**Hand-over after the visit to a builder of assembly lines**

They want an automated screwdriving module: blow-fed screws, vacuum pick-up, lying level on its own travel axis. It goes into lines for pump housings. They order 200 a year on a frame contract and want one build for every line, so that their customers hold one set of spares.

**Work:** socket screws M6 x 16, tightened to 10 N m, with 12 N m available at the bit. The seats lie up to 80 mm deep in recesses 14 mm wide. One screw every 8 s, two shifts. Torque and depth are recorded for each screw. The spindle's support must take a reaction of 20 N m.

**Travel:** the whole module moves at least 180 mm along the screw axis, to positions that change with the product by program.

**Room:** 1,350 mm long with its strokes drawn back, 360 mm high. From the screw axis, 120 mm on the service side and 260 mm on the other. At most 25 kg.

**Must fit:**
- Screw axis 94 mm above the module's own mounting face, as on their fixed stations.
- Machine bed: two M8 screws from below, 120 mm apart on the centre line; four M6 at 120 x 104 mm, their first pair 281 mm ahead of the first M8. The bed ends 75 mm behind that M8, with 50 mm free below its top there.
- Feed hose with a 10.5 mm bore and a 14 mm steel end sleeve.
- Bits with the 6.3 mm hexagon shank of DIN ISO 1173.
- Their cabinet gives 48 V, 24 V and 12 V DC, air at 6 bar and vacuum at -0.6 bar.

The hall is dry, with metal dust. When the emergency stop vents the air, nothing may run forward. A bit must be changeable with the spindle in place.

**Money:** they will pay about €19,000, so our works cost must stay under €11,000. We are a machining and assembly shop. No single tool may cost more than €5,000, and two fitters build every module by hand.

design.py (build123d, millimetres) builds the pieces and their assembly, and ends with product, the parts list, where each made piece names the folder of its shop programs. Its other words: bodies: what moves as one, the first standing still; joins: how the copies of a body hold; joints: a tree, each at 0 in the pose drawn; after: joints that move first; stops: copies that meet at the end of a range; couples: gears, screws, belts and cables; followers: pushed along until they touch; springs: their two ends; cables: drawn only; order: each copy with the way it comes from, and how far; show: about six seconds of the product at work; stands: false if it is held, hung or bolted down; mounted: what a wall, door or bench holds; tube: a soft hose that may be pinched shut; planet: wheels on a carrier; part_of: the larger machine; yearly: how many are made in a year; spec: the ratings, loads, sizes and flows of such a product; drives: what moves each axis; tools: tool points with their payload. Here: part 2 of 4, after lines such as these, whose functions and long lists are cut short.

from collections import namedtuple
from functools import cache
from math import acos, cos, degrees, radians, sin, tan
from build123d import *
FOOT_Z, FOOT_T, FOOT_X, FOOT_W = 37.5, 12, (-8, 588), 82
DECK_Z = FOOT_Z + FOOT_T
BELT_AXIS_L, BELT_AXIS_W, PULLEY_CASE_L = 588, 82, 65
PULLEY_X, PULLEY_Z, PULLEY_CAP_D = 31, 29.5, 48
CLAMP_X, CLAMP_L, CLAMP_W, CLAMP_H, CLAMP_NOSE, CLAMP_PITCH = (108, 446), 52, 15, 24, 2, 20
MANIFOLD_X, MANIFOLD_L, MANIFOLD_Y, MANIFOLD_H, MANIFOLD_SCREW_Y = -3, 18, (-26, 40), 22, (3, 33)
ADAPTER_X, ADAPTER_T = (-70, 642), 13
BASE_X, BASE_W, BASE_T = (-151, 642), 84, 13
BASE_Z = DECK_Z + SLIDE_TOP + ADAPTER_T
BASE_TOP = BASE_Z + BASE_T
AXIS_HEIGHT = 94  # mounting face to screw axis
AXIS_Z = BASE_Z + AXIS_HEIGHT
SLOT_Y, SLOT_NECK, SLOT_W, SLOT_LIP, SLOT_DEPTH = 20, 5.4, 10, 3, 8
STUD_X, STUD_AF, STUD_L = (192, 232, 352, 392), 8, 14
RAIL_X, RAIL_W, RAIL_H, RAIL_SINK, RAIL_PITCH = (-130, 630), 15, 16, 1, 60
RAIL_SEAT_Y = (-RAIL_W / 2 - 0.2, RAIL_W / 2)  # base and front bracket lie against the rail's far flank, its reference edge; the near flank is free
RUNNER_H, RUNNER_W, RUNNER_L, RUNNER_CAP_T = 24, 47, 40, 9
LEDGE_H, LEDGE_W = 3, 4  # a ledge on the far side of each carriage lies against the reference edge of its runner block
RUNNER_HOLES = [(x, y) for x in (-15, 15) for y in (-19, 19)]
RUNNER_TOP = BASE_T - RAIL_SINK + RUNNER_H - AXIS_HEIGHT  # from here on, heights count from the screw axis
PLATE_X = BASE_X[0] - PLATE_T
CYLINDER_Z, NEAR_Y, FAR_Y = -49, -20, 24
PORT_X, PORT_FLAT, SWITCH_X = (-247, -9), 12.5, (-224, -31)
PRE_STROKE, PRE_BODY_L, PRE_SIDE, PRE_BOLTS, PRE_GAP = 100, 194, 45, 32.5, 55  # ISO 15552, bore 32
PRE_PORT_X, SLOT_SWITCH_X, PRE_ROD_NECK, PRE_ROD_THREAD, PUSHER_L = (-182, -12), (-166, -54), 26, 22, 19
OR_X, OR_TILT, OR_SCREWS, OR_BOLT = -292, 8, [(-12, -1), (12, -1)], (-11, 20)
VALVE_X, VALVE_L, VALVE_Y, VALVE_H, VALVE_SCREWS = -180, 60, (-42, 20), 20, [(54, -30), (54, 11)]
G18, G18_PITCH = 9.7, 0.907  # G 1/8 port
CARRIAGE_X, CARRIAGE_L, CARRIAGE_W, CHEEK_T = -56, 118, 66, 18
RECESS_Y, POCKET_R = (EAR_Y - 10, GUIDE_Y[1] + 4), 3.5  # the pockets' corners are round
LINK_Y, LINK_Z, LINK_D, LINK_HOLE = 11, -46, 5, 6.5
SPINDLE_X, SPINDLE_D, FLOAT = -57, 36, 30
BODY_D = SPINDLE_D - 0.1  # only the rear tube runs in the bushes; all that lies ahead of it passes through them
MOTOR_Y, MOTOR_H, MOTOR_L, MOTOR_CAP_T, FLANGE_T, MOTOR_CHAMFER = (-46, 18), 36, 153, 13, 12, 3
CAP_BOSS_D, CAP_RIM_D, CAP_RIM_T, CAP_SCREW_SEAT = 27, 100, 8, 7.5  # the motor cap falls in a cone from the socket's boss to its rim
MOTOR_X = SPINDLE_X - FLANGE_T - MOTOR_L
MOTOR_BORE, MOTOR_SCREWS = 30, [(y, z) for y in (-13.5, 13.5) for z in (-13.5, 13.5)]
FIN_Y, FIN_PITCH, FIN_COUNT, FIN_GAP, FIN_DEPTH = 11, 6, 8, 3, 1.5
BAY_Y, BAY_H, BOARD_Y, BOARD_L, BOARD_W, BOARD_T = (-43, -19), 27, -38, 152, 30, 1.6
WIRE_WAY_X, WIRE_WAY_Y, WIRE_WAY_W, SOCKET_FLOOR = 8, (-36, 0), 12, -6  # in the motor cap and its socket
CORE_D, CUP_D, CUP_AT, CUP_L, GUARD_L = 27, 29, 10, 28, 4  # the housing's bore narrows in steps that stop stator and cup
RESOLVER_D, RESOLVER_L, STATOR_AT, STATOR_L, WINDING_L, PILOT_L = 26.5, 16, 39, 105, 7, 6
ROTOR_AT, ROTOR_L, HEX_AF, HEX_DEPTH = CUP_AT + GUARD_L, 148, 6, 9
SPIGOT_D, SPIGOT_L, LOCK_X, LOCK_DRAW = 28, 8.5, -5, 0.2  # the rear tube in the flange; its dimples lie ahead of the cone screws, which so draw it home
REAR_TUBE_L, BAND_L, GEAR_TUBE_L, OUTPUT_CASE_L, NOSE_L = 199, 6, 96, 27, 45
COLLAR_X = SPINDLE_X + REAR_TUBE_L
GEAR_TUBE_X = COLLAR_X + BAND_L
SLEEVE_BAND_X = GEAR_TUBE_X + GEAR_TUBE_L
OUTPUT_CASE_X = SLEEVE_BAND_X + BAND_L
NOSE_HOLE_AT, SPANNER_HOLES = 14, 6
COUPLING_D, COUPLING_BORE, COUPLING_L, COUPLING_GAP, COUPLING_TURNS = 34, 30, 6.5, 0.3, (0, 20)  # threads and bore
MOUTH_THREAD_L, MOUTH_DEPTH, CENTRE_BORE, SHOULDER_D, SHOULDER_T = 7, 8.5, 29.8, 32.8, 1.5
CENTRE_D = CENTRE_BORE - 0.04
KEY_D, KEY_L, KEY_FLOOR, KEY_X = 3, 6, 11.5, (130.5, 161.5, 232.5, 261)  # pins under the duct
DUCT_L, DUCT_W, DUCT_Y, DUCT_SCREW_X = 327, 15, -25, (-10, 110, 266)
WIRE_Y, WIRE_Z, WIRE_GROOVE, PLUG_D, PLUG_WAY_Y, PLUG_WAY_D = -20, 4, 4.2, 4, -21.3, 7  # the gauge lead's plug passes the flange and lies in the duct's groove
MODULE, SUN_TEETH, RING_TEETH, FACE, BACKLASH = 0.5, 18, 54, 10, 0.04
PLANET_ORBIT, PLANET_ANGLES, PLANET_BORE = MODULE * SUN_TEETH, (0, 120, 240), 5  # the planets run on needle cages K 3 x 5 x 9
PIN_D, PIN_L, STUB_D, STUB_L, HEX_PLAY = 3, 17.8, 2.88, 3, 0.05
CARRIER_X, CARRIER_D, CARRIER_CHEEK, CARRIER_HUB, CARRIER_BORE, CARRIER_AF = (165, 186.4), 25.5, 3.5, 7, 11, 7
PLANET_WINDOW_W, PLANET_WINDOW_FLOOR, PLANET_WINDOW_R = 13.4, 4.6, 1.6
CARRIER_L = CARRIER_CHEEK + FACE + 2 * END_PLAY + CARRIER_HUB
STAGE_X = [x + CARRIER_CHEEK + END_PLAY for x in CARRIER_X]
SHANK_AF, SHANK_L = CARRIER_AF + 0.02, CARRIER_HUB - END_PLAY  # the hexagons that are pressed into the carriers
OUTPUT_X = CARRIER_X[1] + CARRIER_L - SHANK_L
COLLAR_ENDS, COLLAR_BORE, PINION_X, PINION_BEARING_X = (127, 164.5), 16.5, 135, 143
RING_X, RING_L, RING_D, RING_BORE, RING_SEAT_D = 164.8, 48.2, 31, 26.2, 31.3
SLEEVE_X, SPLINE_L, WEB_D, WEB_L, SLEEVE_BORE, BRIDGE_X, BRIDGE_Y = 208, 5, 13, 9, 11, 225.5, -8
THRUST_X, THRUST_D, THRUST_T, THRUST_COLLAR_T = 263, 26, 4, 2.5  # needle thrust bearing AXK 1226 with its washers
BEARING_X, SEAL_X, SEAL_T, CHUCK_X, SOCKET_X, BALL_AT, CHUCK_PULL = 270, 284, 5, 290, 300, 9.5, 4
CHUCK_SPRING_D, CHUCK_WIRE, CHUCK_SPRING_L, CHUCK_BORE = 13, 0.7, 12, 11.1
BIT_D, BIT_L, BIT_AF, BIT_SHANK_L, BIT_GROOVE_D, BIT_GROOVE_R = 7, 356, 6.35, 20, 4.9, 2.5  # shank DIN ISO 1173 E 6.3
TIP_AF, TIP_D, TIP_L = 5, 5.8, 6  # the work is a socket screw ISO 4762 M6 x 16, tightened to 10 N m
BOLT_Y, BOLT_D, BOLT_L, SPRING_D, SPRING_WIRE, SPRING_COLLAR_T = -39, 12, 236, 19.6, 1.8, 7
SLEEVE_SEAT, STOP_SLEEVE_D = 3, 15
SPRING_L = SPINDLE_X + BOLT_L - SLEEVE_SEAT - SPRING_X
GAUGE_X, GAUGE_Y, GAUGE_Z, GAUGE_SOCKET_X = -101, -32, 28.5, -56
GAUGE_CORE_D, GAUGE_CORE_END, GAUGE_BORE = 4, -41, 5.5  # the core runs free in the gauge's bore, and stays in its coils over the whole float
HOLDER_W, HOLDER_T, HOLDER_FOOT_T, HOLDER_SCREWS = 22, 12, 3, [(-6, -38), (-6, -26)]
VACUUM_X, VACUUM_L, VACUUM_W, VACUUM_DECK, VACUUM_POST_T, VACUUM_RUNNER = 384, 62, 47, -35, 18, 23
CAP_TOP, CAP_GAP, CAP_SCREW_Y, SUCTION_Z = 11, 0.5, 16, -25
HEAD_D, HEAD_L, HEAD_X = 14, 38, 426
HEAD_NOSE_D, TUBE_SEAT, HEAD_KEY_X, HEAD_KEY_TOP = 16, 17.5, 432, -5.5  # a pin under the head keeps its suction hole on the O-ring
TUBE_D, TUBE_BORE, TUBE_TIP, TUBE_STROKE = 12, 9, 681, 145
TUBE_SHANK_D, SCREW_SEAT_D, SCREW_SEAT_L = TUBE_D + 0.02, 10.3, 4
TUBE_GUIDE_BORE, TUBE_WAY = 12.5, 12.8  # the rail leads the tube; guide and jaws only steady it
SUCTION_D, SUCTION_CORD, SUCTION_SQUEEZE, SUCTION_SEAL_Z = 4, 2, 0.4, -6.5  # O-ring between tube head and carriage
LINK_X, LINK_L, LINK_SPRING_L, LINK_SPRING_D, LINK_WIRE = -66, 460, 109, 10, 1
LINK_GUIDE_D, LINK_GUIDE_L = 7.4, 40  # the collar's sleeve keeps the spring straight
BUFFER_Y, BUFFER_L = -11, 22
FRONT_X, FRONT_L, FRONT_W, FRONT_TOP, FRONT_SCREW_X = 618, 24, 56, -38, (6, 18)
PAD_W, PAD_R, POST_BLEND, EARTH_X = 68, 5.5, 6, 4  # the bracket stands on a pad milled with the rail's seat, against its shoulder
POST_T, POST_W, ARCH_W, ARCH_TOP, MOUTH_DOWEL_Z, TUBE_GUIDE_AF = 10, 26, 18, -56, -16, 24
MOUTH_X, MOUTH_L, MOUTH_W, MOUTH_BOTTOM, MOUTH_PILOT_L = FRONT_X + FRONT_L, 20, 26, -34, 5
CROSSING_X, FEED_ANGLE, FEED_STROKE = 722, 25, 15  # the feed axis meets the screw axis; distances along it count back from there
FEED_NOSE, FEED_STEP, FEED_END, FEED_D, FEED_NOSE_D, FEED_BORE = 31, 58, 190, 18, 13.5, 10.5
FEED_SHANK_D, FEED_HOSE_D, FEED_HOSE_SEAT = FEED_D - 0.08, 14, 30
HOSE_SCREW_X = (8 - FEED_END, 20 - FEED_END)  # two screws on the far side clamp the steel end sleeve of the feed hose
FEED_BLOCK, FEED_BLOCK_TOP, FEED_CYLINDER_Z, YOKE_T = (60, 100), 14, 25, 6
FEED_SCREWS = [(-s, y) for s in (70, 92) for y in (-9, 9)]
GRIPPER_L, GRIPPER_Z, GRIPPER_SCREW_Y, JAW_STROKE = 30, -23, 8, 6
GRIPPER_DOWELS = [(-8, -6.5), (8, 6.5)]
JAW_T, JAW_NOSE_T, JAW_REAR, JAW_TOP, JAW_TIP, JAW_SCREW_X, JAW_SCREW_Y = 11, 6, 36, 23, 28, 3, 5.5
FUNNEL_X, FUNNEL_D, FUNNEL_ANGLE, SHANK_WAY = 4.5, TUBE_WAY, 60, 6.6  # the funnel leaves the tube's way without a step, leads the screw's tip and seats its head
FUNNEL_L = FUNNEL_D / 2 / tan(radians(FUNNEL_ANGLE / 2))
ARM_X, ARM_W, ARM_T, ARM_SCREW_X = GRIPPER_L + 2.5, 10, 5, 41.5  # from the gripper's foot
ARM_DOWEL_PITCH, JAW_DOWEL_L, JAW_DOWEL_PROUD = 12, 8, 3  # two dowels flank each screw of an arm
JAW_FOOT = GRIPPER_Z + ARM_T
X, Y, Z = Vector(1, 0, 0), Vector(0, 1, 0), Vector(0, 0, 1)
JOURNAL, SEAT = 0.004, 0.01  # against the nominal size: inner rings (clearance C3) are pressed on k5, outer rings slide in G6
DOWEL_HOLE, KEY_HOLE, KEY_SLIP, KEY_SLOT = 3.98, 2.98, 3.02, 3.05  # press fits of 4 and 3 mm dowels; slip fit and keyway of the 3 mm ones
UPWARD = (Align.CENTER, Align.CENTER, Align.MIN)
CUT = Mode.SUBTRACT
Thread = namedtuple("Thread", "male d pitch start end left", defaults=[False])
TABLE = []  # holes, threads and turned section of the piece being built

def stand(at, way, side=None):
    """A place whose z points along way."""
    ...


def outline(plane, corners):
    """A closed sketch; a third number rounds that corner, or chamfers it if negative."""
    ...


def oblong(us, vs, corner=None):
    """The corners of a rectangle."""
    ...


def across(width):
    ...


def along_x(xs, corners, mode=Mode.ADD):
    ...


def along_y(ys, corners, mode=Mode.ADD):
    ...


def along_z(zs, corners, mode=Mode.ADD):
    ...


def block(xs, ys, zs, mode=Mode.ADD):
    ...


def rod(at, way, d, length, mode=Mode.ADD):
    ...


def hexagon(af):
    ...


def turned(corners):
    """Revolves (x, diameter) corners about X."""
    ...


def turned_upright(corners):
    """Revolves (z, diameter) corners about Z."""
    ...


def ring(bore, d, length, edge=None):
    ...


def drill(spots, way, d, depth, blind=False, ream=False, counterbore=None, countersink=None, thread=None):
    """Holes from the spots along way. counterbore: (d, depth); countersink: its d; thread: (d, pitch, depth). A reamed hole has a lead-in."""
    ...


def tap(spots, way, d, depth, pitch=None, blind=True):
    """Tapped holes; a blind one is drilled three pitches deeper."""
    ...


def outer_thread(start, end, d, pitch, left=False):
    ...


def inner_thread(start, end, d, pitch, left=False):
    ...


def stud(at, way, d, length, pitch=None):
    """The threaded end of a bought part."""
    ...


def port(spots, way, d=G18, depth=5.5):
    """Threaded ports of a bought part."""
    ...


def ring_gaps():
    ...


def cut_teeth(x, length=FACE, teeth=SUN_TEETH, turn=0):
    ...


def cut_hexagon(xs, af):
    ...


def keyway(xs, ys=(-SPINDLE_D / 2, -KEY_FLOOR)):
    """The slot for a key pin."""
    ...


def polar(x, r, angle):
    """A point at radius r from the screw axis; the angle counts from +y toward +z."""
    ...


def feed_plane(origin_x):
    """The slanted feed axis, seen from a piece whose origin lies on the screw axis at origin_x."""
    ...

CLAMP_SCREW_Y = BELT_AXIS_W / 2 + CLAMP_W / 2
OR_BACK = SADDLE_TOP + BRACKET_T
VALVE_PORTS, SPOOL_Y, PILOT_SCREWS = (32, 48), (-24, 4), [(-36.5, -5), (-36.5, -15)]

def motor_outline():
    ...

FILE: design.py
def housing_section():
    """The finned outline, and the void of motor bore, wire slit and board bay."""
    h, rim = MOTOR_H / 2, motor_outline()
    fins = [p for k in range(FIN_COUNT) for y in [FIN_Y - k * FIN_PITCH]
            for p in ((y + FIN_GAP / 2, h), (y + FIN_GAP / 2 - 0.4, h - FIN_DEPTH), (y - FIN_GAP / 2 + 0.4, h - FIN_DEPTH), (y - FIN_GAP / 2, h))]
    outside = [rim[0], *fins, *rim[1:5], *[(y, -z) for y, z in reversed(fins)], *rim[5:]]
    bore = [tuple(polar(0, CORE_D / 2, a))[1:] for a in range(6, 168, 6)]
    groove = [(BOARD_Y + 1, BAY_H / 2), (BOARD_Y + 1, BOARD_W / 2 + 0.2), (BOARD_Y - 1, BOARD_W / 2 + 0.2), (BOARD_Y - 1, BAY_H / 2)]
    half = [*bore, (BAY_Y[1], bore[-1][1]), (BAY_Y[1], BAY_H / 2), *groove, (BAY_Y[0], BAY_H / 2)]
    return outside, [(CORE_D / 2, 0), *half, *[(y, -z) for y, z in reversed(half)]]


def make_motor_housing():
    outside, void = housing_section()
    with BuildPart() as part:
        along_x((0, MOTOR_L), outside)
        along_x((0, MOTOR_L), void, CUT)
        drill([X * MOTOR_L], -X, CUP_D, MOTOR_L - CUP_AT, blind=True, ream=True)
        drill([X * MOTOR_L], -X, MOTOR_BORE, MOTOR_L - STATOR_AT - WINDING_L, blind=True, ream=True)
        for face, way in ((0, X), (MOTOR_L, -X)):
            tap([(face, y, z) for y, z in MOTOR_SCREWS], way, 3, 9)
    return part.part


def make_motor_cap():
    fall = MOTOR_CAP_T - CAP_RIM_T
    with BuildPart() as part:
        along_x((0, MOTOR_CAP_T), motor_outline())
        revolve(outline(Plane.XY, [(0, CAP_BOSS_D / 2), (fall, CAP_RIM_D / 2), (0, CAP_RIM_D / 2)]), Axis.X, mode=CUT)
        along_x((WIRE_WAY_X, MOTOR_CAP_T), oblong(WIRE_WAY_Y, across(WIRE_WAY_W), POCKET_R), CUT)
        tap([X * 0], X, 20, MOTOR_CAP_T, 1, blind=False)
        drill([(0, y, z) for y, z in MOTOR_SCREWS], X, 3.4, MOTOR_CAP_T, counterbore=(6, CAP_SCREW_SEAT))
    return part.part


def make_motor_flange():  # pilots, bearing seat, key pin and threads
    """Front end shield of the motor, and the arm that carries the guide bolt."""
    wall = (MOTOR_H - SPIGOT_D) / 2 + 0.3
    with BuildPart() as part:
        along_x((-FLANGE_T, 0), motor_outline())
        rod(X * -FLANGE_T, -X, MOTOR_BORE - 0.04, PILOT_L)
        drill([X * (-FLANGE_T - PILOT_L)], X, 19 + SEAT, PILOT_L, blind=True, ream=True)
        drill([X * 0], -X, 16.5, FLANGE_T)
        drill([X * 0], -X, SPIGOT_D, SPIGOT_L + 0.5, blind=True, ream=True)
        drill([(LOCK_X, MOTOR_Y[1], 0)], -Y, KEY_HOLE, wall, ream=True)
        for side in (1, -1):
            tap([(LOCK_X, 0, side * MOTOR_H / 2)], -Z * side, 4, wall, blind=False)
        drill([(0, y, z) for y, z in MOTOR_SCREWS], -X, 3.4, FLANGE_T, counterbore=(6, 3.5))
        tap([(0, BOLT_Y, 0)], -X, 8, FLANGE_T, blind=False)
        drill([(0, PLUG_WAY_Y, WIRE_Z - 0.5)], -X, PLUG_WAY_D, FLANGE_T)
        tap([(x, y, MOTOR_H / 2) for x, y in HOLDER_SCREWS], -Z, 3, 6)
        tap([(-FLANGE_T / 2, MOTOR_Y[0], z) for z in across(14)], Y, 2.5, 3)
    return part.part


def make_motor_socket():
    """M23 hybrid socket for power, resolver and torque signals."""
    with BuildPart() as part:
        turned([(-36, 0), (-36, 20), (-24, 20), (-24, 21), (-21, 21), (-21, 20), (-19, 20), (-19, 22), (-16, 22), (-16, 20), (-14, 20), (-14, 24.5, -0.6), (0, 24.5), (0, 0)])
        stud(X * 0, X, 20, 6, 1)
        rod(X * SOCKET_FLOOR, X, 16, 6 - SOCKET_FLOOR, CUT)  # the contacts lie at the floor of this hollow
    return part.part


def make_dust_cap():
    with BuildPart() as part:
        turned([(-2, 0), (-2, 22, -0.8), (5, 22), (5, 19.92), (0, 19.92), (0, 0)])
        rod(X * -2, -X, 19, 7)
        block((-9, -2), across(20), (1, 10), CUT)
        for y in (-4, 3):
            rod((-9, y, -4), X, 3, 4, CUT)
    return part.part


def make_resolver_cup():
    """It holds the resolver, and the tail bearing, which floats on a wave washer."""
    d, seat, floor = CUP_D - 0.04, CUP_L - 6, GUARD_L + RESOLVER_L
    with BuildPart() as part:
        turned([(0, RESOLVER_D + 0.04, -0.3), (0, d, -0.3), (CUP_L, d, -0.5), (CUP_L, 15 + SEAT, -0.3), (seat, 15 + SEAT), (seat, 12.5), (floor, 12.5), (floor, RESOLVER_D + 0.04)])
    return part.part


GUARD_HOLE_Z = -8.5


def make_rotor_guard():
    """Closes the cup, so that no lead can touch the rotor."""
    d = RESOLVER_D + 0.12
    with BuildPart() as part:
        turned([(0, 0), (0, d), (GUARD_L, d, -0.4), (GUARD_L, 23), (1.5, 23), (1.5, 0)])
        drill([Z * GUARD_HOLE_Z], X, 3, 1.5)
    return part.part


def make_ring(bore, d, length, edge=None):
    with BuildPart() as part:
        turned(ring(bore, d, length, edge))
    return part.part


def make_stator():
    d = MOTOR_BORE - 0.05
    with BuildPart() as part:
        turned([(0, 19.5), (0, 28, 2), (WINDING_L, 28), (WINDING_L, d), (STATOR_L - WINDING_L, d), (STATOR_L - WINDING_L, 28), (STATOR_L, 28, 2), (STATOR_L, 19.5)])
    return part.part


def hex_socket(at, way, af, depth):
    """A broached hexagon with its pilot hole and chip room."""
    drill([X * at], X * way, round(af + 0.1, 2), depth + 2, blind=True)
    along_x(sorted((at, at + way * depth)), hexagon(af), CUT)


def make_rotor_shaft():
    tail, seat, journal = RESOLVER_L - 0.5, CUP_L - GUARD_L, MOTOR_L - ROTOR_AT - 5
    with BuildPart() as part:
        turned([(0, 0), (0, 5, -0.4), (tail, 5), (tail, 6 + JOURNAL, -0.2), (seat, 6 + JOURNAL), (seat, 8.5), (seat + 3, 8.5), (seat + 3, 12, -0.5),
                (journal, 12), (journal, 10 + JOURNAL), (ROTOR_L, 10 + JOURNAL, -0.5), (ROTOR_L, 0)])
        hex_socket(ROTOR_L, -1, HEX_AF + HEX_PLAY, HEX_DEPTH)
    return part.part


DRIVE_SHAFT_X = MOTOR_X + ROTOR_AT + ROTOR_L - HEX_DEPTH + 0.5
DRIVE_SHAFT_L = PINION_X + HEX_DEPTH - 0.5 - DRIVE_SHAFT_X


def make_drive_shaft():
    with BuildPart() as part:
        along_x((0, DRIVE_SHAFT_L), hexagon(HEX_AF))
    return part.part


# ---------------------------------------------------------------- spindle: tubes, gears, chuck
def spanner_holes(x, depth, first):
    for angle in (first + 360 * k / SPANNER_HOLES for k in range(SPANNER_HOLES)):
        drill([polar(x, BODY_D / 2, angle)], -polar(0, 1, angle), 3, depth)


def duct_holes(origin, length, d, bore):
    """The holes of a tube that lie under the duct: its threads, and the seats of the key pins."""
    under = lambda xs: [(x - origin, -d / 2, 0) for x in xs if origin < x < origin + length]
    wall = (d - bore) / 2 + 0.3
    for at in under(KEY_X):
        drill([at], Y, KEY_HOLE, wall, ream=True)
    for at in under(DUCT_SCREW_X):
        tap([at], Y, 2.5, 3.8)


SPIGOT_KEYWAY = (-SPIGOT_L - KEY_D, LOCK_X + 2)
COLLAR_KEYWAYS = [(COLLAR_ENDS[0] - KEY_D, KEY_X[0] + 2), (KEY_X[1] - 2, COLLAR_ENDS[1] + KEY_D)]
SLEEVE_KEYWAYS = [(SLEEVE_X - KEY_D, KEY_X[2] + 2), (KEY_X[3] - 2, THRUST_X + KEY_D)]
GEAR_SEATS = (GEAR_TUBE_X + MOUTH_DEPTH, SLEEVE_BAND_X - MOUTH_DEPTH)  # the gear tube's shoulders


def make_rear_tube():  # bore, spigot and thread
    d, mouth, shoulder = SPIGOT_D - 0.04, REAR_TUBE_L - MOUTH_DEPTH, COLLAR_ENDS[0] - SPINDLE_X
    with BuildPart() as part:
        turned([(-SPIGOT_L, 22), (-SPIGOT_L, d, -0.5), (0, d), (0, SPINDLE_D, -0.5), (REAR_TUBE_L, SPINDLE_D, -0.3),
                (REAR_TUBE_L, COUPLING_D - 1), (mouth, COUPLING_D - 1), (mouth, CENTRE_BORE, -0.3), (shoulder, CENTRE_BORE), (shoulder, 22)])
        inner_thread(REAR_TUBE_L, REAR_TUBE_L - MOUTH_THREAD_L, COUPLING_D, 1)
        keyway(SPIGOT_KEYWAY, (10, SPIGOT_D / 2))
        for side in (1, -1):
            drill([(LOCK_X + LOCK_DRAW, 0, side * d / 2)], -Z * side, 1, 3.2, countersink=4)
        duct_holes(SPINDLE_X, REAR_TUBE_L, SPINDLE_D, CENTRE_BORE)
    return part.part


def make_coupling_ring():
    """Right-hand thread toward -X, left-hand thread toward +X."""
    band = BAND_L / 2 - COUPLING_GAP
    relief, tip = band + 1.5, band + COUPLING_L
    half = [(band, BODY_D, -0.3), (band, COUPLING_D - 1.6), (relief, COUPLING_D - 1.6), (relief, COUPLING_D), (tip, COUPLING_D, -0.7), (tip, COUPLING_BORE)]
    with BuildPart() as part:
        turned(half + [(-x, *rest) for x, *rest in reversed(half)])
        outer_thread(-tip, -relief, COUPLING_D, 1)
        outer_thread(tip, relief, COUPLING_D, 1, left=True)
        spanner_holes(0, (BODY_D - COUPLING_BORE) / 2 + 0.3, 15)
    return part.part


def make_bearing_collar():
    """Centres and keys rear tube and gear tube, and holds the pinion's bearing."""
    rear, front, shoulder, bearing_x = (x - COLLAR_X for x in (*COLLAR_ENDS, GEAR_SEATS[0], PINION_BEARING_X))
    d, seat = RING_SEAT_D - 0.04, 19 + SEAT
    with BuildPart() as part:
        turned([(rear, seat, -0.5), (rear, CENTRE_D, -0.5), (shoulder - SHOULDER_T, CENTRE_D), (shoulder - SHOULDER_T, SHOULDER_D), (shoulder, SHOULDER_D), (shoulder, d), (front, d, -0.5),
                (front, COLLAR_BORE), (bearing_x + 5, COLLAR_BORE), (bearing_x + 5, seat), (bearing_x, seat), (bearing_x, 19.6), (bearing_x - 1.1, 19.6), (bearing_x - 1.1, seat)])
        for xs in COLLAR_KEYWAYS:
            keyway([x - COLLAR_X for x in xs])
    return part.part


def make_gear_tube():  # bore and threads
    minor, step, mouth = COUPLING_D - 1, RING_X + RING_L + 0.3 - GEAR_TUBE_X, GEAR_TUBE_L - MOUTH_DEPTH
    with BuildPart() as part:
        turned([(0, minor), (0, BODY_D, -0.3), (GEAR_TUBE_L, BODY_D, -0.3), (GEAR_TUBE_L, minor), (mouth, minor), (mouth, CENTRE_BORE, -0.3),
                (step, CENTRE_BORE), (step, RING_SEAT_D), (MOUTH_DEPTH, RING_SEAT_D, -0.2), (MOUTH_DEPTH, minor)])
        inner_thread(0, MOUTH_THREAD_L, COUPLING_D, 1, left=True)
        inner_thread(GEAR_TUBE_L, GEAR_TUBE_L - MOUTH_THREAD_L, COUPLING_D, 1, left=True)
        duct_holes(GEAR_TUBE_X, GEAR_TUBE_L, BODY_D, CENTRE_BORE)
        drill([(BRIDGE_X - GEAR_TUBE_X, -BODY_D / 2, WIRE_Z)], Y, PLUG_D + 1.5, 5.5)
    return part.part


def make_ring_gear():
    """Ring of both stages. It floats in the gear tube and rests only on the torque sleeve's spline."""
    with BuildPart() as part:
        turned([(0, RING_BORE), (0, RING_D, -0.2), (RING_L, RING_D, -0.2), (RING_L, RING_BORE)])
        along_x((0, RING_L), ring_gaps(), CUT)
    return part.part


def make_torque_sleeve():
    """The ring's reaction passes from the spline through a thin gauged neck into the base. The bit's thrust bears on the base, past the neck."""
    tip, base = MODULE * (RING_TEETH + 2), SPLINE_L + WEB_L
    shoulder, front, bridge = (x - SLEEVE_X for x in (GEAR_SEATS[1], THRUST_X, BRIDGE_X))
    with BuildPart() as part:
        turned([(0, SLEEVE_BORE), (0, tip, -0.3), (SPLINE_L, tip), (SPLINE_L, WEB_D), (base, WEB_D), (base, CENTRE_D, -0.3), (shoulder, CENTRE_D), (shoulder, SHOULDER_D),
                (shoulder + SHOULDER_T, SHOULDER_D), (shoulder + SHOULDER_T, CENTRE_D), (front, CENTRE_D, -0.3), (front, SLEEVE_BORE)])
        cut_teeth(0, SPLINE_L, RING_TEETH, 180 / RING_TEETH)
        block((base, bridge + 3.5), (-SPINDLE_D / 2, BRIDGE_Y), across(SPINDLE_D), CUT)
        for xs in SLEEVE_KEYWAYS:
            keyway([x - SLEEVE_X for x in xs])
    return part.part


def make_strain_gauge():
    with BuildPart() as part:
        turned(ring(WEB_D, WEB_D + 0.4, 6))
        block((0, 6), across(5), (0, WEB_D), Mode.INTERSECT)
    return part.part


def make_bridge_socket():
    with BuildPart() as part:
        block(across(6), across(5), (0, 3.5))
        rod(Z * 0.5, Z, 3, 3, CUT)
    return part.part


def make_bridge_plug():
    with BuildPart() as part:
        turned_upright([(0.5, 0), (0.5, 3.02, -0.3), (3.5, 3.02), (3.5, PLUG_D), (BRIDGE_Y - WIRE_Y + PLUG_D / 2, PLUG_D, -0.5), (BRIDGE_Y - WIRE_Y + PLUG_D / 2, 0)])
    return part.part


def make_output_case():  # seats and threads
    thrust, seat, seal = (x - OUTPUT_CASE_X for x in (THRUST_X, BEARING_X, SEAL_X))
    neck, nose, minor = OUTPUT_CASE_L + 2, seal + SEAL_T, COUPLING_D - 1
    with BuildPart() as part:
        turned([(0, minor), (0, BODY_D, -0.3), (OUTPUT_CASE_L, BODY_D, -0.4), (OUTPUT_CASE_L, 31.4), (neck, 31.4), (neck, 33), (neck + 6, 33, -0.7), (neck + 6, 27.6), (nose, 27.6, -0.3),
                (nose, 24, -0.5), (seal, 24), (seal, 20.5), (seal - 1, 20.5), (seal - 1, 24 + SEAT), (seat, 24 + SEAT, -0.3), (seat, THRUST_D + 0.2), (thrust, THRUST_D + 0.2),
                (thrust, CENTRE_BORE), (MOUTH_DEPTH, CENTRE_BORE, -0.3), (MOUTH_DEPTH, minor)])
        inner_thread(0, MOUTH_THREAD_L, COUPLING_D, 1)
        outer_thread(neck + 6, neck, 33, 1)
        duct_holes(OUTPUT_CASE_X, OUTPUT_CASE_L, BODY_D, CENTRE_BORE)
    return part.part


def make_nose_cap():  # bore and thread
    with BuildPart() as part:
        turned([(0, 32), (0, BODY_D, -0.4), (NOSE_L, BODY_D, 3), (NOSE_L, 9), (NOSE_L - 4, 9), (NOSE_L - 4, 28), (11, 28), (11, 32)])
        inner_thread(0, 9, 33, 1)
        spanner_holes(NOSE_HOLE_AT, 4.5, 20)
    return part.part


def duct_section():
    saddle = lambda z: (-((SPINDLE_D / 2 + 0.05) ** 2 - z * z) ** 0.5, z)
    half, floor, (low, top) = DUCT_W / 2, WIRE_Y - PLUG_D / 2 - 0.2, (WIRE_Z + z for z in across(WIRE_GROOVE))
    return [(DUCT_Y, -half + 0.6), (DUCT_Y + 0.6, -half), *map(saddle, (-half, -5, -2.5, 0, low)), (floor, low), (floor, top), *map(saddle, (top, half)), (DUCT_Y + 0.6, half), (DUCT_Y, half - 0.6)]


def make_cable_duct():
    with BuildPart() as part:
        along_x((0.5, DUCT_L), duct_section())
        drill([(x - SPINDLE_X, DUCT_Y, 0) for x in DUCT_SCREW_X], Y, 2.9, 8, countersink=5.7)
    return part.part


SUN_D, NECK_D = MODULE * (SUN_TEETH + 2), 7.7  # the neck lies under the teeth's root, so that the hob runs out
PINION_L = STAGE_X[0] - PINION_X
SECOND_SUN_X = CARRIER_X[0] + CARRIER_L
SECOND_SUN_L = STAGE_X[1] + FACE - SECOND_SUN_X


def stub(x):
    """The corners of a sun's end, which centres the carrier ahead of it."""
    return [(x, SUN_D), (x, STUB_D), (x + STUB_L, STUB_D, -0.3), (x + STUB_L, 0)]


def carrier_shank(x):
    """A hexagon that is pressed into a carrier, with the hole for a sun's stub."""
    cut_hexagon((x, x + SHANK_L), SHANK_AF)
    drill([X * x], X, 3, STUB_L, blind=True)


def make_sun_pinion():
    shoulder = PINION_BEARING_X + 5 - PINION_X
    with BuildPart() as part:
        turned([(0, 0), (0, 10 + JOURNAL, -0.4), (shoulder, 10 + JOURNAL), (shoulder, 12), (shoulder + 1.5, 12), (shoulder + 1.5, NECK_D), (PINION_L, NECK_D), (PINION_L, SUN_D), *stub(PINION_L + FACE)])
        cut_teeth(PINION_L)
        hex_socket(0, 1, HEX_AF + HEX_PLAY, HEX_DEPTH)
    return part.part


def make_second_sun():
    with BuildPart() as part:
        turned([(-SHANK_L, 0), (-SHANK_L, NECK_D, -0.5), (0, NECK_D), (0, SUN_D), *stub(SECOND_SUN_L)])
        cut_teeth(0, SECOND_SUN_L)
        carrier_shank(-SHANK_L)
    return part.part


def make_planet():
    with BuildPart() as part:
        turned(ring(PLANET_BORE, SUN_D, FACE))
        cut_teeth(0)
    return part.part


def make_planet_carrier():
    """A cage in one piece: each pin rests in both cheeks."""
    hub, pilot = CARRIER_L - CARRIER_HUB, CARRIER_AF - 0.1
    with BuildPart() as part:
        turned([(0, CARRIER_BORE), (0, CARRIER_D, -0.3), (CARRIER_L, CARRIER_D, -0.3), (CARRIER_L, pilot, -0.4), (hub, pilot), (hub, CARRIER_BORE)])
        along_x((hub, CARRIER_L), hexagon(CARRIER_AF), CUT)
        with BuildPart(mode=Mode.PRIVATE) as window:
            along_y((PLANET_WINDOW_FLOOR, CARRIER_D), oblong((CARRIER_CHEEK, hub), across(PLANET_WINDOW_W), PLANET_WINDOW_R))
        with Locations([Rot(angle, 0, 0) for angle in PLANET_ANGLES]):
            add(window.part, mode=CUT)
        drill([polar(0, PLANET_ORBIT, a) for a in PLANET_ANGLES], X, KEY_HOLE, PIN_L + 0.7, blind=True, ream=True)
    return part.part


def make_output_shaft():
    """With the collar for the thrust bearing, and the bit socket DIN ISO 1173 F 6.3."""
    pilot, collar, seat, chuck, socket = (x - OUTPUT_X for x in (THRUST_X + 0.5, THRUST_X + THRUST_T, BEARING_X, CHUCK_X, SOCKET_X))
    with BuildPart() as part:
        turned([(0, 0), (0, 8, -0.7), (SHANK_L, 8), (SHANK_L, 10, -0.3), (pilot, 10), (pilot, 11.96, -0.3), (collar, 11.96), (collar, THRUST_D - 1), (collar + THRUST_COLLAR_T, THRUST_D - 1),
                (collar + THRUST_COLLAR_T, 14), (seat, 14), (seat, 12 + JOURNAL), (chuck, 12 + JOURNAL, -0.2),
                (chuck, 11), (socket + 14, 11), (socket + 14, 10.5), (socket + 15.1, 10.5), (socket + 15.1, 11), (socket + 17, 11, -0.4), (socket + 17, 0)])
        carrier_shank(0)
        hex_socket(socket + 17, -1, BIT_AF + HEX_PLAY, 17)
        drill([(socket + BALL_AT, 0, 5.5)], -Z, 2.8, 3, counterbore=(3.1, 2.1))  # the ledge keeps the ball when the bit is out
    return part.part


CHUCK_SLEEVE_X, CHUCK_SLEEVE_L = CHUCK_X + 1 + CHUCK_PULL, 19


def make_chuck_sleeve():
    land = CHUCK_SPRING_L - CHUCK_PULL
    with BuildPart() as part:
        turned([(0, 13.6), (0, 17, -0.4), (CHUCK_SLEEVE_L, 17, -0.6), (CHUCK_SLEEVE_L, 13.2), (CHUCK_SLEEVE_L - 2, 13.2), (CHUCK_SLEEVE_L - 3, CHUCK_BORE), (land, CHUCK_BORE), (land, 13.6)])
    return part.part


def make_bit():
    with BuildPart() as part:
        turned([(0, 0), (0, BIT_D, -0.5), (BIT_L - 9, BIT_D), (BIT_L - 7, TIP_D), (BIT_L, TIP_D, -0.5), (BIT_L, 0)])
        with Locations(stand(X * BALL_AT, X)):
            Torus(BIT_GROOVE_D / 2 + BIT_GROOVE_R, BIT_GROOVE_R, mode=CUT)
        cut_hexagon((0, BIT_SHANK_L), BIT_AF - HEX_PLAY)
        cut_hexagon((BIT_L - TIP_L, BIT_L), TIP_AF - HEX_PLAY)
    return part.part


BOLT_FLAT_X, BOLT_FLAT_Y = (90, 102), -5


def make_guide_bolt():
    with BuildPart() as part:
        turned([(-11, 0), (-11, 8, -0.8), (-2.5, 8), (-2.5, 6.2), (0, 6.2), (0, BOLT_D, -0.3), (BOLT_L, BOLT_D, -0.5), (BOLT_L, 8), (BOLT_L + 19, 8, -0.8), (BOLT_L + 19, 0)])
        outer_thread(-11, -2.5, 8, 1.25)
        outer_thread(BOLT_L + 19, BOLT_L + 3, 8, 1.25)
        block(BOLT_FLAT_X, (-BOLT_D, BOLT_FLAT_Y), across(BOLT_D), CUT)
    return part.part


def make_stop_sleeve():
    return make_ring(12.5, STOP_SLEEVE_D, SPRING_L - FLOAT + SLEEVE_SEAT, -0.3)


def make_spring_collar():
    with BuildPart() as part:
        turned([(0, STOP_SLEEVE_D + 0.06), (0, 21, -0.5), (SPRING_COLLAR_T + SLEEVE_SEAT, 21, -1.5), (SPRING_COLLAR_T + SLEEVE_SEAT, 8.2),
                (SLEEVE_SEAT, 8.2), (SLEEVE_SEAT, STOP_SLEEVE_D + 0.06)])
    return part.part


def make_gauge_holder():
    w, height, reach = HOLDER_W / 2, GAUGE_Z - MOTOR_H / 2, SPINDLE_X - GAUGE_X
    with BuildPart() as part:
        block((0, reach - 1), (-w, w), (0, HOLDER_FOOT_T))
        along_x((0, HOLDER_T), [(-w, 0), (w, 0), (w, height + 9, -5), (-w, height + 9, -5)])
        drill([(0, 0, height)], X, 10.05, HOLDER_T, ream=True)
        drill([(reach + x, y - GAUGE_Y, HOLDER_FOOT_T) for x, y in HOLDER_SCREWS], -Z, 3.4, HOLDER_FOOT_T)
        tap([(HOLDER_T / 2, w, height)], -Y, 3, w - 4.5, blind=False)
    return part.part


def make_depth_gauge():
    """Analogue probe that reads the spindle's float."""
    with BuildPart() as part:
        turned([(-46, 0), (-46, 16), (-43, 16), (-43, 15), (-42, 15), (-42, 16), (-39, 16), (-39, 15), (-38, 15), (-38, 16.5), (0, 16.5), (0, 10), (27, 10, -0.5),
                (27, GAUGE_BORE), (GAUGE_CORE_END - 1, GAUGE_BORE), (GAUGE_CORE_END - 1, 0)])
    return part.part


def make_gauge_head():
    with BuildPart() as part:
        along_x((-64, -46), oblong(across(18), (-2, 9), -1))
        along_x((-62, -46), oblong(across(15), (-10, -2), -1))
        rod((GAUGE_SOCKET_X, 0, 9), -Z, 6, 4, CUT)
    return part.part


def make_gauge_socket():
    """M8 x 1, three pins."""
    with BuildPart() as part:
        turned_upright([(-4, 0), (-4, 6), (0, 6), (0, 9), (2, 9), (2, 7), (3.5, 7), (3.5, 8), (9, 8, -0.5), (9, 5.5), (4, 5.5), (4, 0)])
    return part.part


def make_gauge_clip():
    with BuildPart() as part:
        turned(ring(16.5, 20, 23))
        block((0, 15), (-11, -5), (-3.5, 2), CUT)
    return part.part


def make_gauge_plunger():
    face = CARRIAGE_X - GAUGE_X
    with BuildPart() as part:
        rod(X * GAUGE_CORE_END, X, GAUGE_CORE_D, face - GAUGE_CORE_END)
        along_x((face - 4, face), hexagon(7))
        rod(X * (face - 15), X, 6, 7)
        stud(X * face, X, 4, 6)
    return part.part


# ---------------------------------------------------------------- vacuum carriage
POST_X = VACUUM_L - VACUUM_POST_T
SUCTION_AT = POST_X + 12
SEAL_POCKET_D, SEAL_HALF = SUCTION_D + 2 * SUCTION_CORD, (SUCTION_CORD - SUCTION_SQUEEZE) / 2


def make_vacuum_carriage():
    middle = POST_X + VACUUM_POST_T / 2
    with BuildPart() as part:
        along_y(across(VACUUM_W), [(0, RUNNER_TOP), (VACUUM_L, RUNNER_TOP), (VACUUM_L, -CAP_GAP / 2), (POST_X, -CAP_GAP / 2), (POST_X, VACUUM_DECK), (0, VACUUM_DECK)])
        block([VACUUM_RUNNER + x for x in across(RUNNER_L)], (RUNNER_W / 2, RUNNER_W / 2 + LEDGE_W), (RUNNER_TOP - LEDGE_H, RUNNER_TOP + 2 * LEDGE_H))
        rod(X * POST_X, X, HEAD_D, VACUUM_POST_T, CUT)
        drill([(HEAD_KEY_X - VACUUM_X, 0, -CAP_GAP / 2)], -Z, KEY_HOLE, KEY_L - HEAD_KEY_TOP + 0.3, blind=True, ream=True)
        tap([(middle, -VACUUM_W / 2, -22)], Y, 3, 6)
        drill([(VACUUM_RUNNER + x, y, RUNNER_TOP) for x, y in RUNNER_HOLES], Z, 5.5, VACUUM_DECK - RUNNER_TOP)
        tap([(middle, y, -CAP_GAP / 2) for y in across(2 * CAP_SCREW_Y)], -Z, 4, 11)
        drill([(SUCTION_AT, 0, -CAP_GAP / 2)], -Z, SUCTION_D, -SUCTION_Z, blind=True, counterbore=(SEAL_POCKET_D, SEAL_HALF - SUCTION_SEAL_Z - CAP_GAP / 2))  # suction way
        drill([(POST_X, 0, SUCTION_Z)], X, 8.8, 13, blind=True, thread=(G18, G18_PITCH, 6))
        TABLE.append(Thread(False, G18, G18_PITCH, Vector(POST_X, 0, SUCTION_Z), Vector(POST_X + 6, 0, SUCTION_Z)))
        tap([(0, LINK_Y, LINK_Z)], X, LINK_D, 12)
        drill([(0, BUFFER_Y, LINK_Z)], X, 6.75, VACUUM_L, countersink=9)
        tap([(VACUUM_L, BUFFER_Y, LINK_Z)], -X, 8, 12)
    return part.part


def make_tube_cap():
    with BuildPart() as part:
        along_x((0, VACUUM_POST_T), [(-VACUUM_W / 2, CAP_GAP / 2), (VACUUM_W / 2, CAP_GAP / 2), (VACUUM_W / 2, CAP_TOP, -1.5), (-VACUUM_W / 2, CAP_TOP, -1.5)])
        rod(X * 0, X, HEAD_D, VACUUM_POST_T, CUT)
        drill([(VACUUM_POST_T / 2, y, CAP_TOP) for y in across(2 * CAP_SCREW_Y)], -Z, 4.5, CAP_TOP - CAP_GAP / 2, counterbore=(8, 4.5))
    return part.part


GLAND_D, GLAND_L, BIT_BUSH_D, BIT_BUSH_L = 11, 3, 10, 7  # the lip seal sits in the mouth, where it can be picked out


def make_tube_head():  # seats, key hole and suction hole
    bush, nose = GLAND_L + BIT_BUSH_L, HEAD_L - TUBE_SEAT
    with BuildPart() as part:
        turned([(0, GLAND_D, -0.3), (0, HEAD_D, -0.4), (nose, HEAD_D), (nose, HEAD_NOSE_D), (HEAD_L, HEAD_NOSE_D, -0.5), (HEAD_L, TUBE_D, -0.5), (nose, TUBE_D), (nose, TUBE_BORE),
                (bush, TUBE_BORE), (bush, BIT_BUSH_D), (GLAND_L, BIT_BUSH_D), (GLAND_L, GLAND_D)])
        drill([(VACUUM_X + SUCTION_AT - HEAD_X, 0, -HEAD_D / 2)], Z, SUCTION_D, 4, counterbore=(SEAL_POCKET_D, HEAD_D / 2 + SUCTION_SEAL_Z + SEAL_HALF))
        drill([(HEAD_KEY_X - HEAD_X, 0, -HEAD_D / 2)], Z, KEY_SLOT, 2.4)
    return part.part


def make_bit_bush():
    with BuildPart() as part:
        turned(ring(BIT_D + 0.1, BIT_BUSH_D + 0.04, BIT_BUSH_L, -0.3))
    return part.part


TUBE_X = HEAD_X + HEAD_L - TUBE_SEAT

def make_vacuum_tube():
    length = TUBE_TIP - TUBE_X
    with BuildPart() as part:
        turned([(0, TUBE_BORE), (0, TUBE_SHANK_D, -0.3), (length, TUBE_SHANK_D, -0.2), (length, SCREW_SEAT_D, -0.3), (length - SCREW_SEAT_L, SCREW_SEAT_D), (length - SCREW_SEAT_L, TUBE_BORE)])
    return part.part


def make_link_rod():
    with BuildPart() as part:
        turned([(0, 0), (0, LINK_D, -0.5), (LINK_L, LINK_D, -0.5), (LINK_L, 0)])
        outer_thread(0, 14, LINK_D, 0.8)
        outer_thread(LINK_L, LINK_L - 16, LINK_D, 0.8)
    return part.part


def make_link_collar():
    with BuildPart() as part:
        turned([(-LINK_GUIDE_L, LINK_D + 0.1, -0.3), (-LINK_GUIDE_L, LINK_GUIDE_D, -0.5), (0, LINK_GUIDE_D), (0, 13, -0.4), (7, 13, -0.4), (7, LINK_D + 0.1, -0.3)])
        tap([(3.5, 0, 6.5)], -Z, 3, 4.5, blind=False)
    return part.part


def make_buffer():
    with BuildPart() as part:
        turned([(0, 0), (0, 12), (BUFFER_L, 12, 2.5), (BUFFER_L, 0)])
        stud(X * 0, -X, 8, 10)
    return part.part


# ---------------------------------------------------------------- front bracket and mouthpiece
def make_front_bracket():
    """The foot of its arch lies against the rail's reference edge, which so aligns it."""
    bottom, post, arch = BASE_T - RAIL_SINK - AXIS_HEIGHT, FRONT_L - POST_T, ARCH_TOP - ARCH_W / 2
    with BuildPart() as part:
        block((0, FRONT_L), across(FRONT_W), (bottom, FRONT_TOP))
        along_x((post, FRONT_L), [(-POST_W / 2, FRONT_TOP), (POST_W / 2, FRONT_TOP), (POST_W / 2, POST_W / 2, -5), (-POST_W / 2, POST_W / 2, -5)])
        along_y(across(POST_W), [(0, bottom), (FRONT_L, bottom), (FRONT_L, 0), (post, 0), (post, FRONT_TOP, POST_BLEND), (0, FRONT_TOP)])
        block((0, FRONT_L), RAIL_SEAT_Y, (bottom, arch), CUT)
        rod(Z * arch, X, ARCH_W, FRONT_L, CUT)
        drill([X * FRONT_L], -X, 16.05, POST_T, ream=True)
        drill([(FRONT_L, 0, MOUTH_DOWEL_Z)], -X, DOWEL_HOLE, POST_T, ream=True)
        drill([(x, y, FRONT_TOP) for x in FRONT_SCREW_X for y in across(2 * SLOT_Y)], -Z, 5.5, FRONT_TOP - bottom)
        tap([(0, BUFFER_Y, LINK_Z)], X, 8, 15)
        tap([(EARTH_X, 0, FRONT_TOP)], -Z, 4, 9.5)
    return part.part


def make_tube_guide():
    end = POST_T + MOUTH_L - 2
    with BuildPart() as part:
        turned([(-11, TUBE_GUIDE_BORE, -0.6), (-11, 18, -0.5), (-8, 18), (-8, 27, -1.5), (0, 27, -0.5), (0, 16), (end, 16, -0.7), (end, TUBE_GUIDE_BORE)])
        outer_thread(end, POST_T + MOUTH_PILOT_L - 1.5, 16, 1)
        cut_hexagon((-8, 0), TUBE_GUIDE_AF)
    return part.part


def make_mouthpiece():
    feed = feed_plane(MOUTH_X)
    spot = lambda back, up, y=0: feed.from_local_coords((-back, y, up))
    flat = lambda back, up, *corner: (spot(back, up).X, spot(back, up).Z, *corner)
    near, far = FEED_BLOCK
    low = -MOUTH_W / 2
    with BuildPart() as part:
        along_y(across(MOUTH_W), [(0, MOUTH_BOTTOM), (MOUTH_L, MOUTH_BOTTOM), (MOUTH_L, flat(near, low)[1] - 0.2, 6), flat(near, FEED_BLOCK_TOP), flat(far, FEED_BLOCK_TOP), flat(far, low),
                                  (0, flat(far, low)[1] + flat(far, low)[0] * tan(radians(FEED_ANGLE)), 6)])
        drill([spot(far, 0)], feed.x_dir, FEED_D, far - near + 1, ream=True)
        drill([X * 0], X, 16.05, MOUTH_PILOT_L, blind=True, ream=True)  # centres it on the tube guide
        tap([X * MOUTH_PILOT_L], X, 16, MOUTH_L - MOUTH_PILOT_L, 1, blind=False)
        drill([(MOUTH_L, y, GRIPPER_Z + z) for y, z in GRIPPER_DOWELS], -X, KEY_HOLE, JAW_DOWEL_L - JAW_DOWEL_PROUD + 0.5, blind=True, ream=True)
        drill([Z * MOUTH_DOWEL_Z], X, 4.05, 8, blind=True, ream=True)
        drill([(0, y, GRIPPER_Z) for y in across(2 * GRIPPER_SCREW_Y)], X, 3.4, MOUTH_L, counterbore=(6, 6))
        tap([spot(-x, FEED_BLOCK_TOP, y) for x, y in FEED_SCREWS], -feed.z_dir, 3, 6)
    return part.part


def make_feed_tube():
    """The hose's end sleeve butts on a shoulder, whose mouth is wider than the hose's bore and leads the screw in."""
    nose, seat, stop = FEED_NOSE_D - 0.05, FEED_HOSE_D + 0.1, FEED_HOSE_SEAT - FEED_END
    with BuildPart() as part:
        turned([(-FEED_END, seat, -0.5), (-FEED_END, FEED_SHANK_D, -0.5), (-FEED_STEP, FEED_SHANK_D, -0.4), (-FEED_STEP, nose), (-FEED_NOSE, nose, -0.6),
                (-FEED_NOSE, FEED_BORE), (stop + 5, FEED_BORE), (stop, FEED_BORE + 1.5), (stop, seat)])
        tap([(x, FEED_SHANK_D / 2, 0) for x in HOSE_SCREW_X], -Y, 3, 2.2, blind=False)
    return part.part


def make_feed_yoke():
    with BuildPart() as part:
        along_x((0, YOKE_T), [(-11, -9, 6), (11, -9, 6), (11, FEED_CYLINDER_Z + 7, -4), (-11, FEED_CYLINDER_Z + 7, -4)])
        drill([X * YOKE_T], -X, FEED_NOSE_D, YOKE_T, ream=True)
        drill([(YOKE_T, 0, FEED_CYLINDER_Z)], -X, 3.4, YOKE_T, countersink=6.8)
        tap([(YOKE_T / 2, -11, 0)], Y, 3, 5.5, blind=False)
    return part.part


FEED_CYLINDER_L, FEED_PORTS = 58, (-110, -80)


def make_feed_cylinder():
    front, half = -FEED_BLOCK[0], FEED_CYLINDER_Z - FEED_BLOCK_TOP
    with BuildPart() as part:
        along_x((front - FEED_CYLINDER_L, front), oblong(across(MOUTH_W), (-half, half), -1))
        rod(X * (front - FEED_CYLINDER_L), -X, 14, 1.5)
        drill([(front - FEED_CYLINDER_L, y, z) for y in across(18) for z in across(14)], X, 2.5, 6, counterbore=(4.5, 1.5))
        rod(X * (front - 14), -X, 12, 10 + FEED_STROKE, CUT)
        rod(X * front, -X, 6.1, 14, CUT)
        for y in (-MOUTH_W / 2, MOUTH_W / 2 - 1):
            block((front - FEED_CYLINDER_L, front), (y, y + 1), (5, 8), CUT)
        drill([(x, y, half) for x, y in FEED_SCREWS], -Z, 3.4, 2 * half, counterbore=(6, 6.5))
        port([(x, MOUTH_W / 2, -1) for x in FEED_PORTS], -Y, 5, 4.5)
    return part.part


def make_feed_rod():
    piston = -FEED_BLOCK[0] - 14 - FEED_STROKE
    with BuildPart() as part:
        turned([(piston - 10, 0), (piston - 10, 11.9), (piston, 11.9), (piston, 6), (-FEED_STEP, 6), (-FEED_STEP, 0)])
        tap([X * -FEED_STEP], -X, 3, 8)
    return part.part


def finger_root(play=0):
    """The T-shaped guide of a gripper finger."""
    x = GRIPPER_L
    return [(x - 9 - play, -7 - play), (x - 4 + play, -7 - play), (x - 4 + play, -3 - play), (x, -3 - play), (x, 3 + play), (x - 4 + play, 3 + play), (x - 4 + play, 7 + play), (x - 9 - play, 7 + play)]


FINGER_Y, GRIPPER_PORTS = (1, 10), (6, 16)


def make_gripper():  # ports and finger guides
    with BuildPart() as part:
        along_x((0, GRIPPER_L), oblong(across(35), across(20), -1.5))
        along_y((FINGER_Y[0], FINGER_Y[1] + JAW_STROKE), finger_root(0.04), CUT)
        along_y((-FINGER_Y[1] - JAW_STROKE, -FINGER_Y[0]), finger_root(0.04), CUT)
        tap([(0, y, 0) for y in across(2 * GRIPPER_SCREW_Y)], X, 3, 8)
        drill([(0, y, z) for y, z in GRIPPER_DOWELS], X, KEY_SLIP, JAW_DOWEL_PROUD + 0.5, ream=True)
        port([(x, 17.5, 0) for x in GRIPPER_PORTS], -Y, 5, 4.5)
    return part.part


def flanking(screw_x):
    """Where the dowels beside a screw of a jaw arm stand."""
    return [screw_x + x for x in across(ARM_DOWEL_PITCH)]


def make_finger():
    ys, x, end = across(FINGER_Y[1] - FINGER_Y[0]), GRIPPER_L, ARM_SCREW_X + 9
    with BuildPart() as part:
        along_y(ys, finger_root())
        along_y(ys, [(x, -2.5), (x + 0.5, -2.5), (x + 0.5, -ARM_T), (end, -ARM_T, -1), (end, 0), (x + 2, 0), (x + 2, 2.5), (x, 2.5)])
        drill([X * ARM_SCREW_X], -Z, 4.5, ARM_T)
        drill([X * at for at in flanking(ARM_SCREW_X)], -Z, KEY_SLIP, ARM_T, ream=True)
    return part.part


def make_jaw_arm():
    reach = CROSSING_X - MOUTH_X - MOUTH_L
    with BuildPart() as part:
        block((ARM_X, reach + JAW_TIP), across(ARM_W), across(ARM_T))
        tap([(ARM_SCREW_X, 0, ARM_T / 2)], -Z, 4, ARM_T, blind=False)
        drill([(reach + JAW_SCREW_X, 0, ARM_T / 2)], -Z, 4.5, ARM_T)
        drill([(x, 0, ARM_T / 2) for x in flanking(ARM_SCREW_X) + flanking(reach + JAW_SCREW_X)], -Z, KEY_HOLE, ARM_T, ream=True)
    return part.part


def make_jaw(side):
    """Half of the nosepiece: slanted inlet, way for the tube, and the funnel that holds the screw. side: -1 near, 1 far."""
    feed, a = feed_plane(CROSSING_X), radians(FEED_ANGLE)
    rear = lambda z: ((z * sin(a) - JAW_REAR) / cos(a), z)
    with BuildPart() as part:
        along_y(sorted((0, side * JAW_T)), [rear(-8), (-6, -8, 2.5), (-6, JAW_FOOT), (12, JAW_FOOT), (12, -5, 2.5), (JAW_TIP, -5, -1), (JAW_TIP, 5, -1), (12, 5, 2.5), (12, JAW_TOP, -1.5), rear(JAW_TOP)])
        block((16, JAW_TIP), sorted((side * JAW_NOSE_T, side * JAW_T)), across(12), CUT)
        # Inlet, way for the tube, way for the screw's shank and funnel
        drill([feed.from_local_coords((-JAW_REAR, 0, 0))], feed.x_dir, FEED_NOSE_D + 0.5, JAW_REAR - FEED_NOSE + FEED_STROKE + 0.5, blind=True)
        drill([feed.from_local_coords((-JAW_REAR, 0, 0))], feed.x_dir, FEED_BORE + 0.5, JAW_REAR, blind=True)
        drill([X * -44], X, TUBE_WAY, 44 + FUNNEL_X, blind=True)
        drill([X * JAW_TIP], -X, SHANK_WAY, JAW_TIP - FUNNEL_X + 1)
        with Locations(stand(X * FUNNEL_X, X)):
            Cone(FUNNEL_D / 2, 0, FUNNEL_L, align=UPWARD, mode=CUT)
        tap([(JAW_SCREW_X, side * JAW_SCREW_Y, JAW_FOOT)], Z, 4, 6.5)
        drill([(x, side * JAW_SCREW_Y, JAW_FOOT) for x in flanking(JAW_SCREW_X)], Z, KEY_SLIP, JAW_DOWEL_PROUD + 1.5, blind=True, ream=True)
    return part.part


def make_near_jaw():
    return make_jaw(-1)


def make_far_jaw():
    return make_jaw(1)


def make_board():
    with BuildPart() as part:
        block((0, BOARD_L), across(BOARD_W), (0, BOARD_T))
    return part.part


# ---------------------------------------------------------------- standard parts
CAP_HEADS = {2.5: (4.5, 2), 3: (5.5, 2.5), 4: (7, 3), 5: (8.5, 4), 6: (10, 5), 8: (13, 6)}


def shank(d, length, top=0):
    return [(-length, 0), (-length, d, -0.12 * d), (top, d)]


@cache
def cap_screw(d, length, height=None):
    (head, key), height = CAP_HEADS[d], height or d
    with BuildPart() as part:
        turned_upright([*shank(d, length), (0, head), (height, head, -0.1 * d), (height, 0)])
        along_z((0.45 * height, height), hexagon(key), CUT)
    return part.part


@cache
def countersunk_screw(d, length):
    with BuildPart() as part:
        turned_upright([*shank(d, length, -0.62 * d), (0, 2.24 * d), (0, 0)])
        along_z((-0.44 * d, 0), hexagon(0.64 * d), CUT)
    return part.part


@cache
def set_screw(d, length):
    with BuildPart() as part:
        turned_upright([*shank(d, length), (0, 0)])
        along_z((-0.5 * d, 0), hexagon(d / 2), CUT)
    return part.part


def make_cone_screw():
    """M4 x 5; its 90 degree point lies 5.4 under its top."""
    with BuildPart() as part:
        turned_upright([(-5, 0), (-5, 0.8), (-3.4, 4), (0, 4, -0.3), (0, 0)])
        along_z((-2, 0), hexagon(2), CUT)
    return part.part


@cache
def nut(d, af, height):
    with BuildPart() as part:
        turned_upright([(0, d), (0, af * 1.16, -af * 0.06), (height, af * 1.16, -af * 0.06), (height, d)])
        along_z((0, height), hexagon(af), Mode.INTERSECT)
    return part.part


def make_lock_nut():
    with BuildPart() as part:
        add(nut(8, 13, 6.8))
        turned_upright([(6.8, 8), (6.8, 12.2), (9.2, 12.2, -0.9), (9.2, 8)])
    return part.part


@cache
def upright_ring(bore, d, length):
    with BuildPart() as part:
        turned_upright(ring(bore, d, length))
    return part.part


@cache
def dowel(d, length):
    with BuildPart() as part:
        turned_upright([(0, 0), (0, d, -0.1 * d), (length, d, -0.1 * d), (length, 0)])
    return part.part


@cache
def bearing(bore, d, width):
    split, shield, middle = bore + 0.32 * (d - bore), bore + 0.68 * (d - bore), width / 2
    row = lambda land: [(middle - 0.8, land), (middle - 0.8, land - 1), (middle + 0.8, land - 1), (middle + 0.8, land)]
    with BuildPart() as inner:
        turned_upright([(0, bore, -0.3), (0, split), *row(split), (width, split), (width, bore, -0.3)])
    with BuildPart() as outer:
        turned_upright([(0.3, split + 0.1), (0.3, shield), (0, shield), (0, d, -0.3), (width, d, -0.3), (width, shield), (width - 0.3, shield), (width - 0.3, split + 0.1), *row(split + 0.1)[::-1]])
    return inner.part, outer.part


@cache
def circlip(bore, d, thickness):
    with BuildPart() as part:
        turned_upright(ring(bore, d, thickness))
        block((0, d), across(0.2 * bore), (0, thickness), CUT)
    return part.part


def make_o_ring(bore, cord):
    with BuildPart() as part:
        Torus((bore + cord) / 2, cord / 2)
    return part.part


def make_ball():
    with BuildPart() as part:
        Sphere(1.5)
    return part.part


# ---------------------------------------------------------------- places
def on_axis(x, y=0, z=0):
    return Pos(x, y, AXIS_Z + z)


def facing(way, x, y=0, z=0):
    """A standard part's place, counted from the screw axis."""
    return stand((x, y, AXIS_Z + z), way)


def upright(way, spots):
    return [stand(at, way) for at in spots]


def swivel(at, way, toward):
    """A fitting's place; its leg points as near as it can toward that direction."""
    way, toward = Vector(way).normalized(), Vector(toward)
    return stand(at, way, toward - way * toward.dot(way))


NEAR, FAR = on_axis(PLATE_X, NEAR_Y, CYLINDER_Z), on_axis(PLATE_X, FAR_Y, CYLINDER_Z)
OR_FRAME = on_axis(OR_X, NEAR_Y, CYLINDER_Z) * Rot(90 - OR_TILT, 0, 0)
OR_VALVE = OR_FRAME * Pos(0, 0, OR_BACK)
FEED = on_axis(0) * feed_plane(0).location
FEED_CYLINDER = FEED * Pos(0, 0, FEED_CYLINDER_Z)
GRIPPER = on_axis(MOUTH_X + MOUTH_L, 0, GRIPPER_Z)
MANIFOLD = Pos(MANIFOLD_X, 0, FOOT_Z)
VALVE = Pos(VALVE_X, 0, BASE_Z)
GAUGE = on_axis(GAUGE_X, GAUGE_Y, GAUGE_Z)
RAIL_Z = BASE_TOP - RAIL_SINK
CARRIAGE_FRONT = CARRIAGE_X + CARRIAGE_L
REAR_THROTTLE = NEAR * stand((PORT_X[0], -PORT_FLAT, 0), -Y, X)
FRONT_THROTTLE = NEAR * stand((PORT_X[1], -PORT_FLAT, 0), -Y, -X)
Y_FITTING = swivel((-306, -67, 144), (-0.4, 0.72, 0.56), (0.75, 0.65, -0.3))
INLINE_THROTTLES = [FAR * stand((PRE_PORT_X[0], 0, -PRE_SIDE / 2), -Z), VALVE * stand((VALVE_PORTS[0], VALVE_Y[0], -VALVE_H / 2), -Y, Z)]

CLAMPS = [Pos(x, side * CLAMP_SCREW_Y, DECK_Z) * Rot(0, 0, 90 + 90 * side) for side in (-1, 1) for x in CLAMP_X]
PULLEY_CAPS = [stand((x, side * BELT_AXIS_W / 2, DECK_Z + PULLEY_Z), Y * side) for x, side in ((PULLEY_X, -1), (BELT_AXIS_L - PULLEY_X, -1), (BELT_AXIS_L - PULLEY_X, 1))]
SIDE_STUDS = [Pos(x, -BASE_W / 2, BASE_Z - ADAPTER_T / 2) * Rot(0, 0, -90) for x in STUD_X]
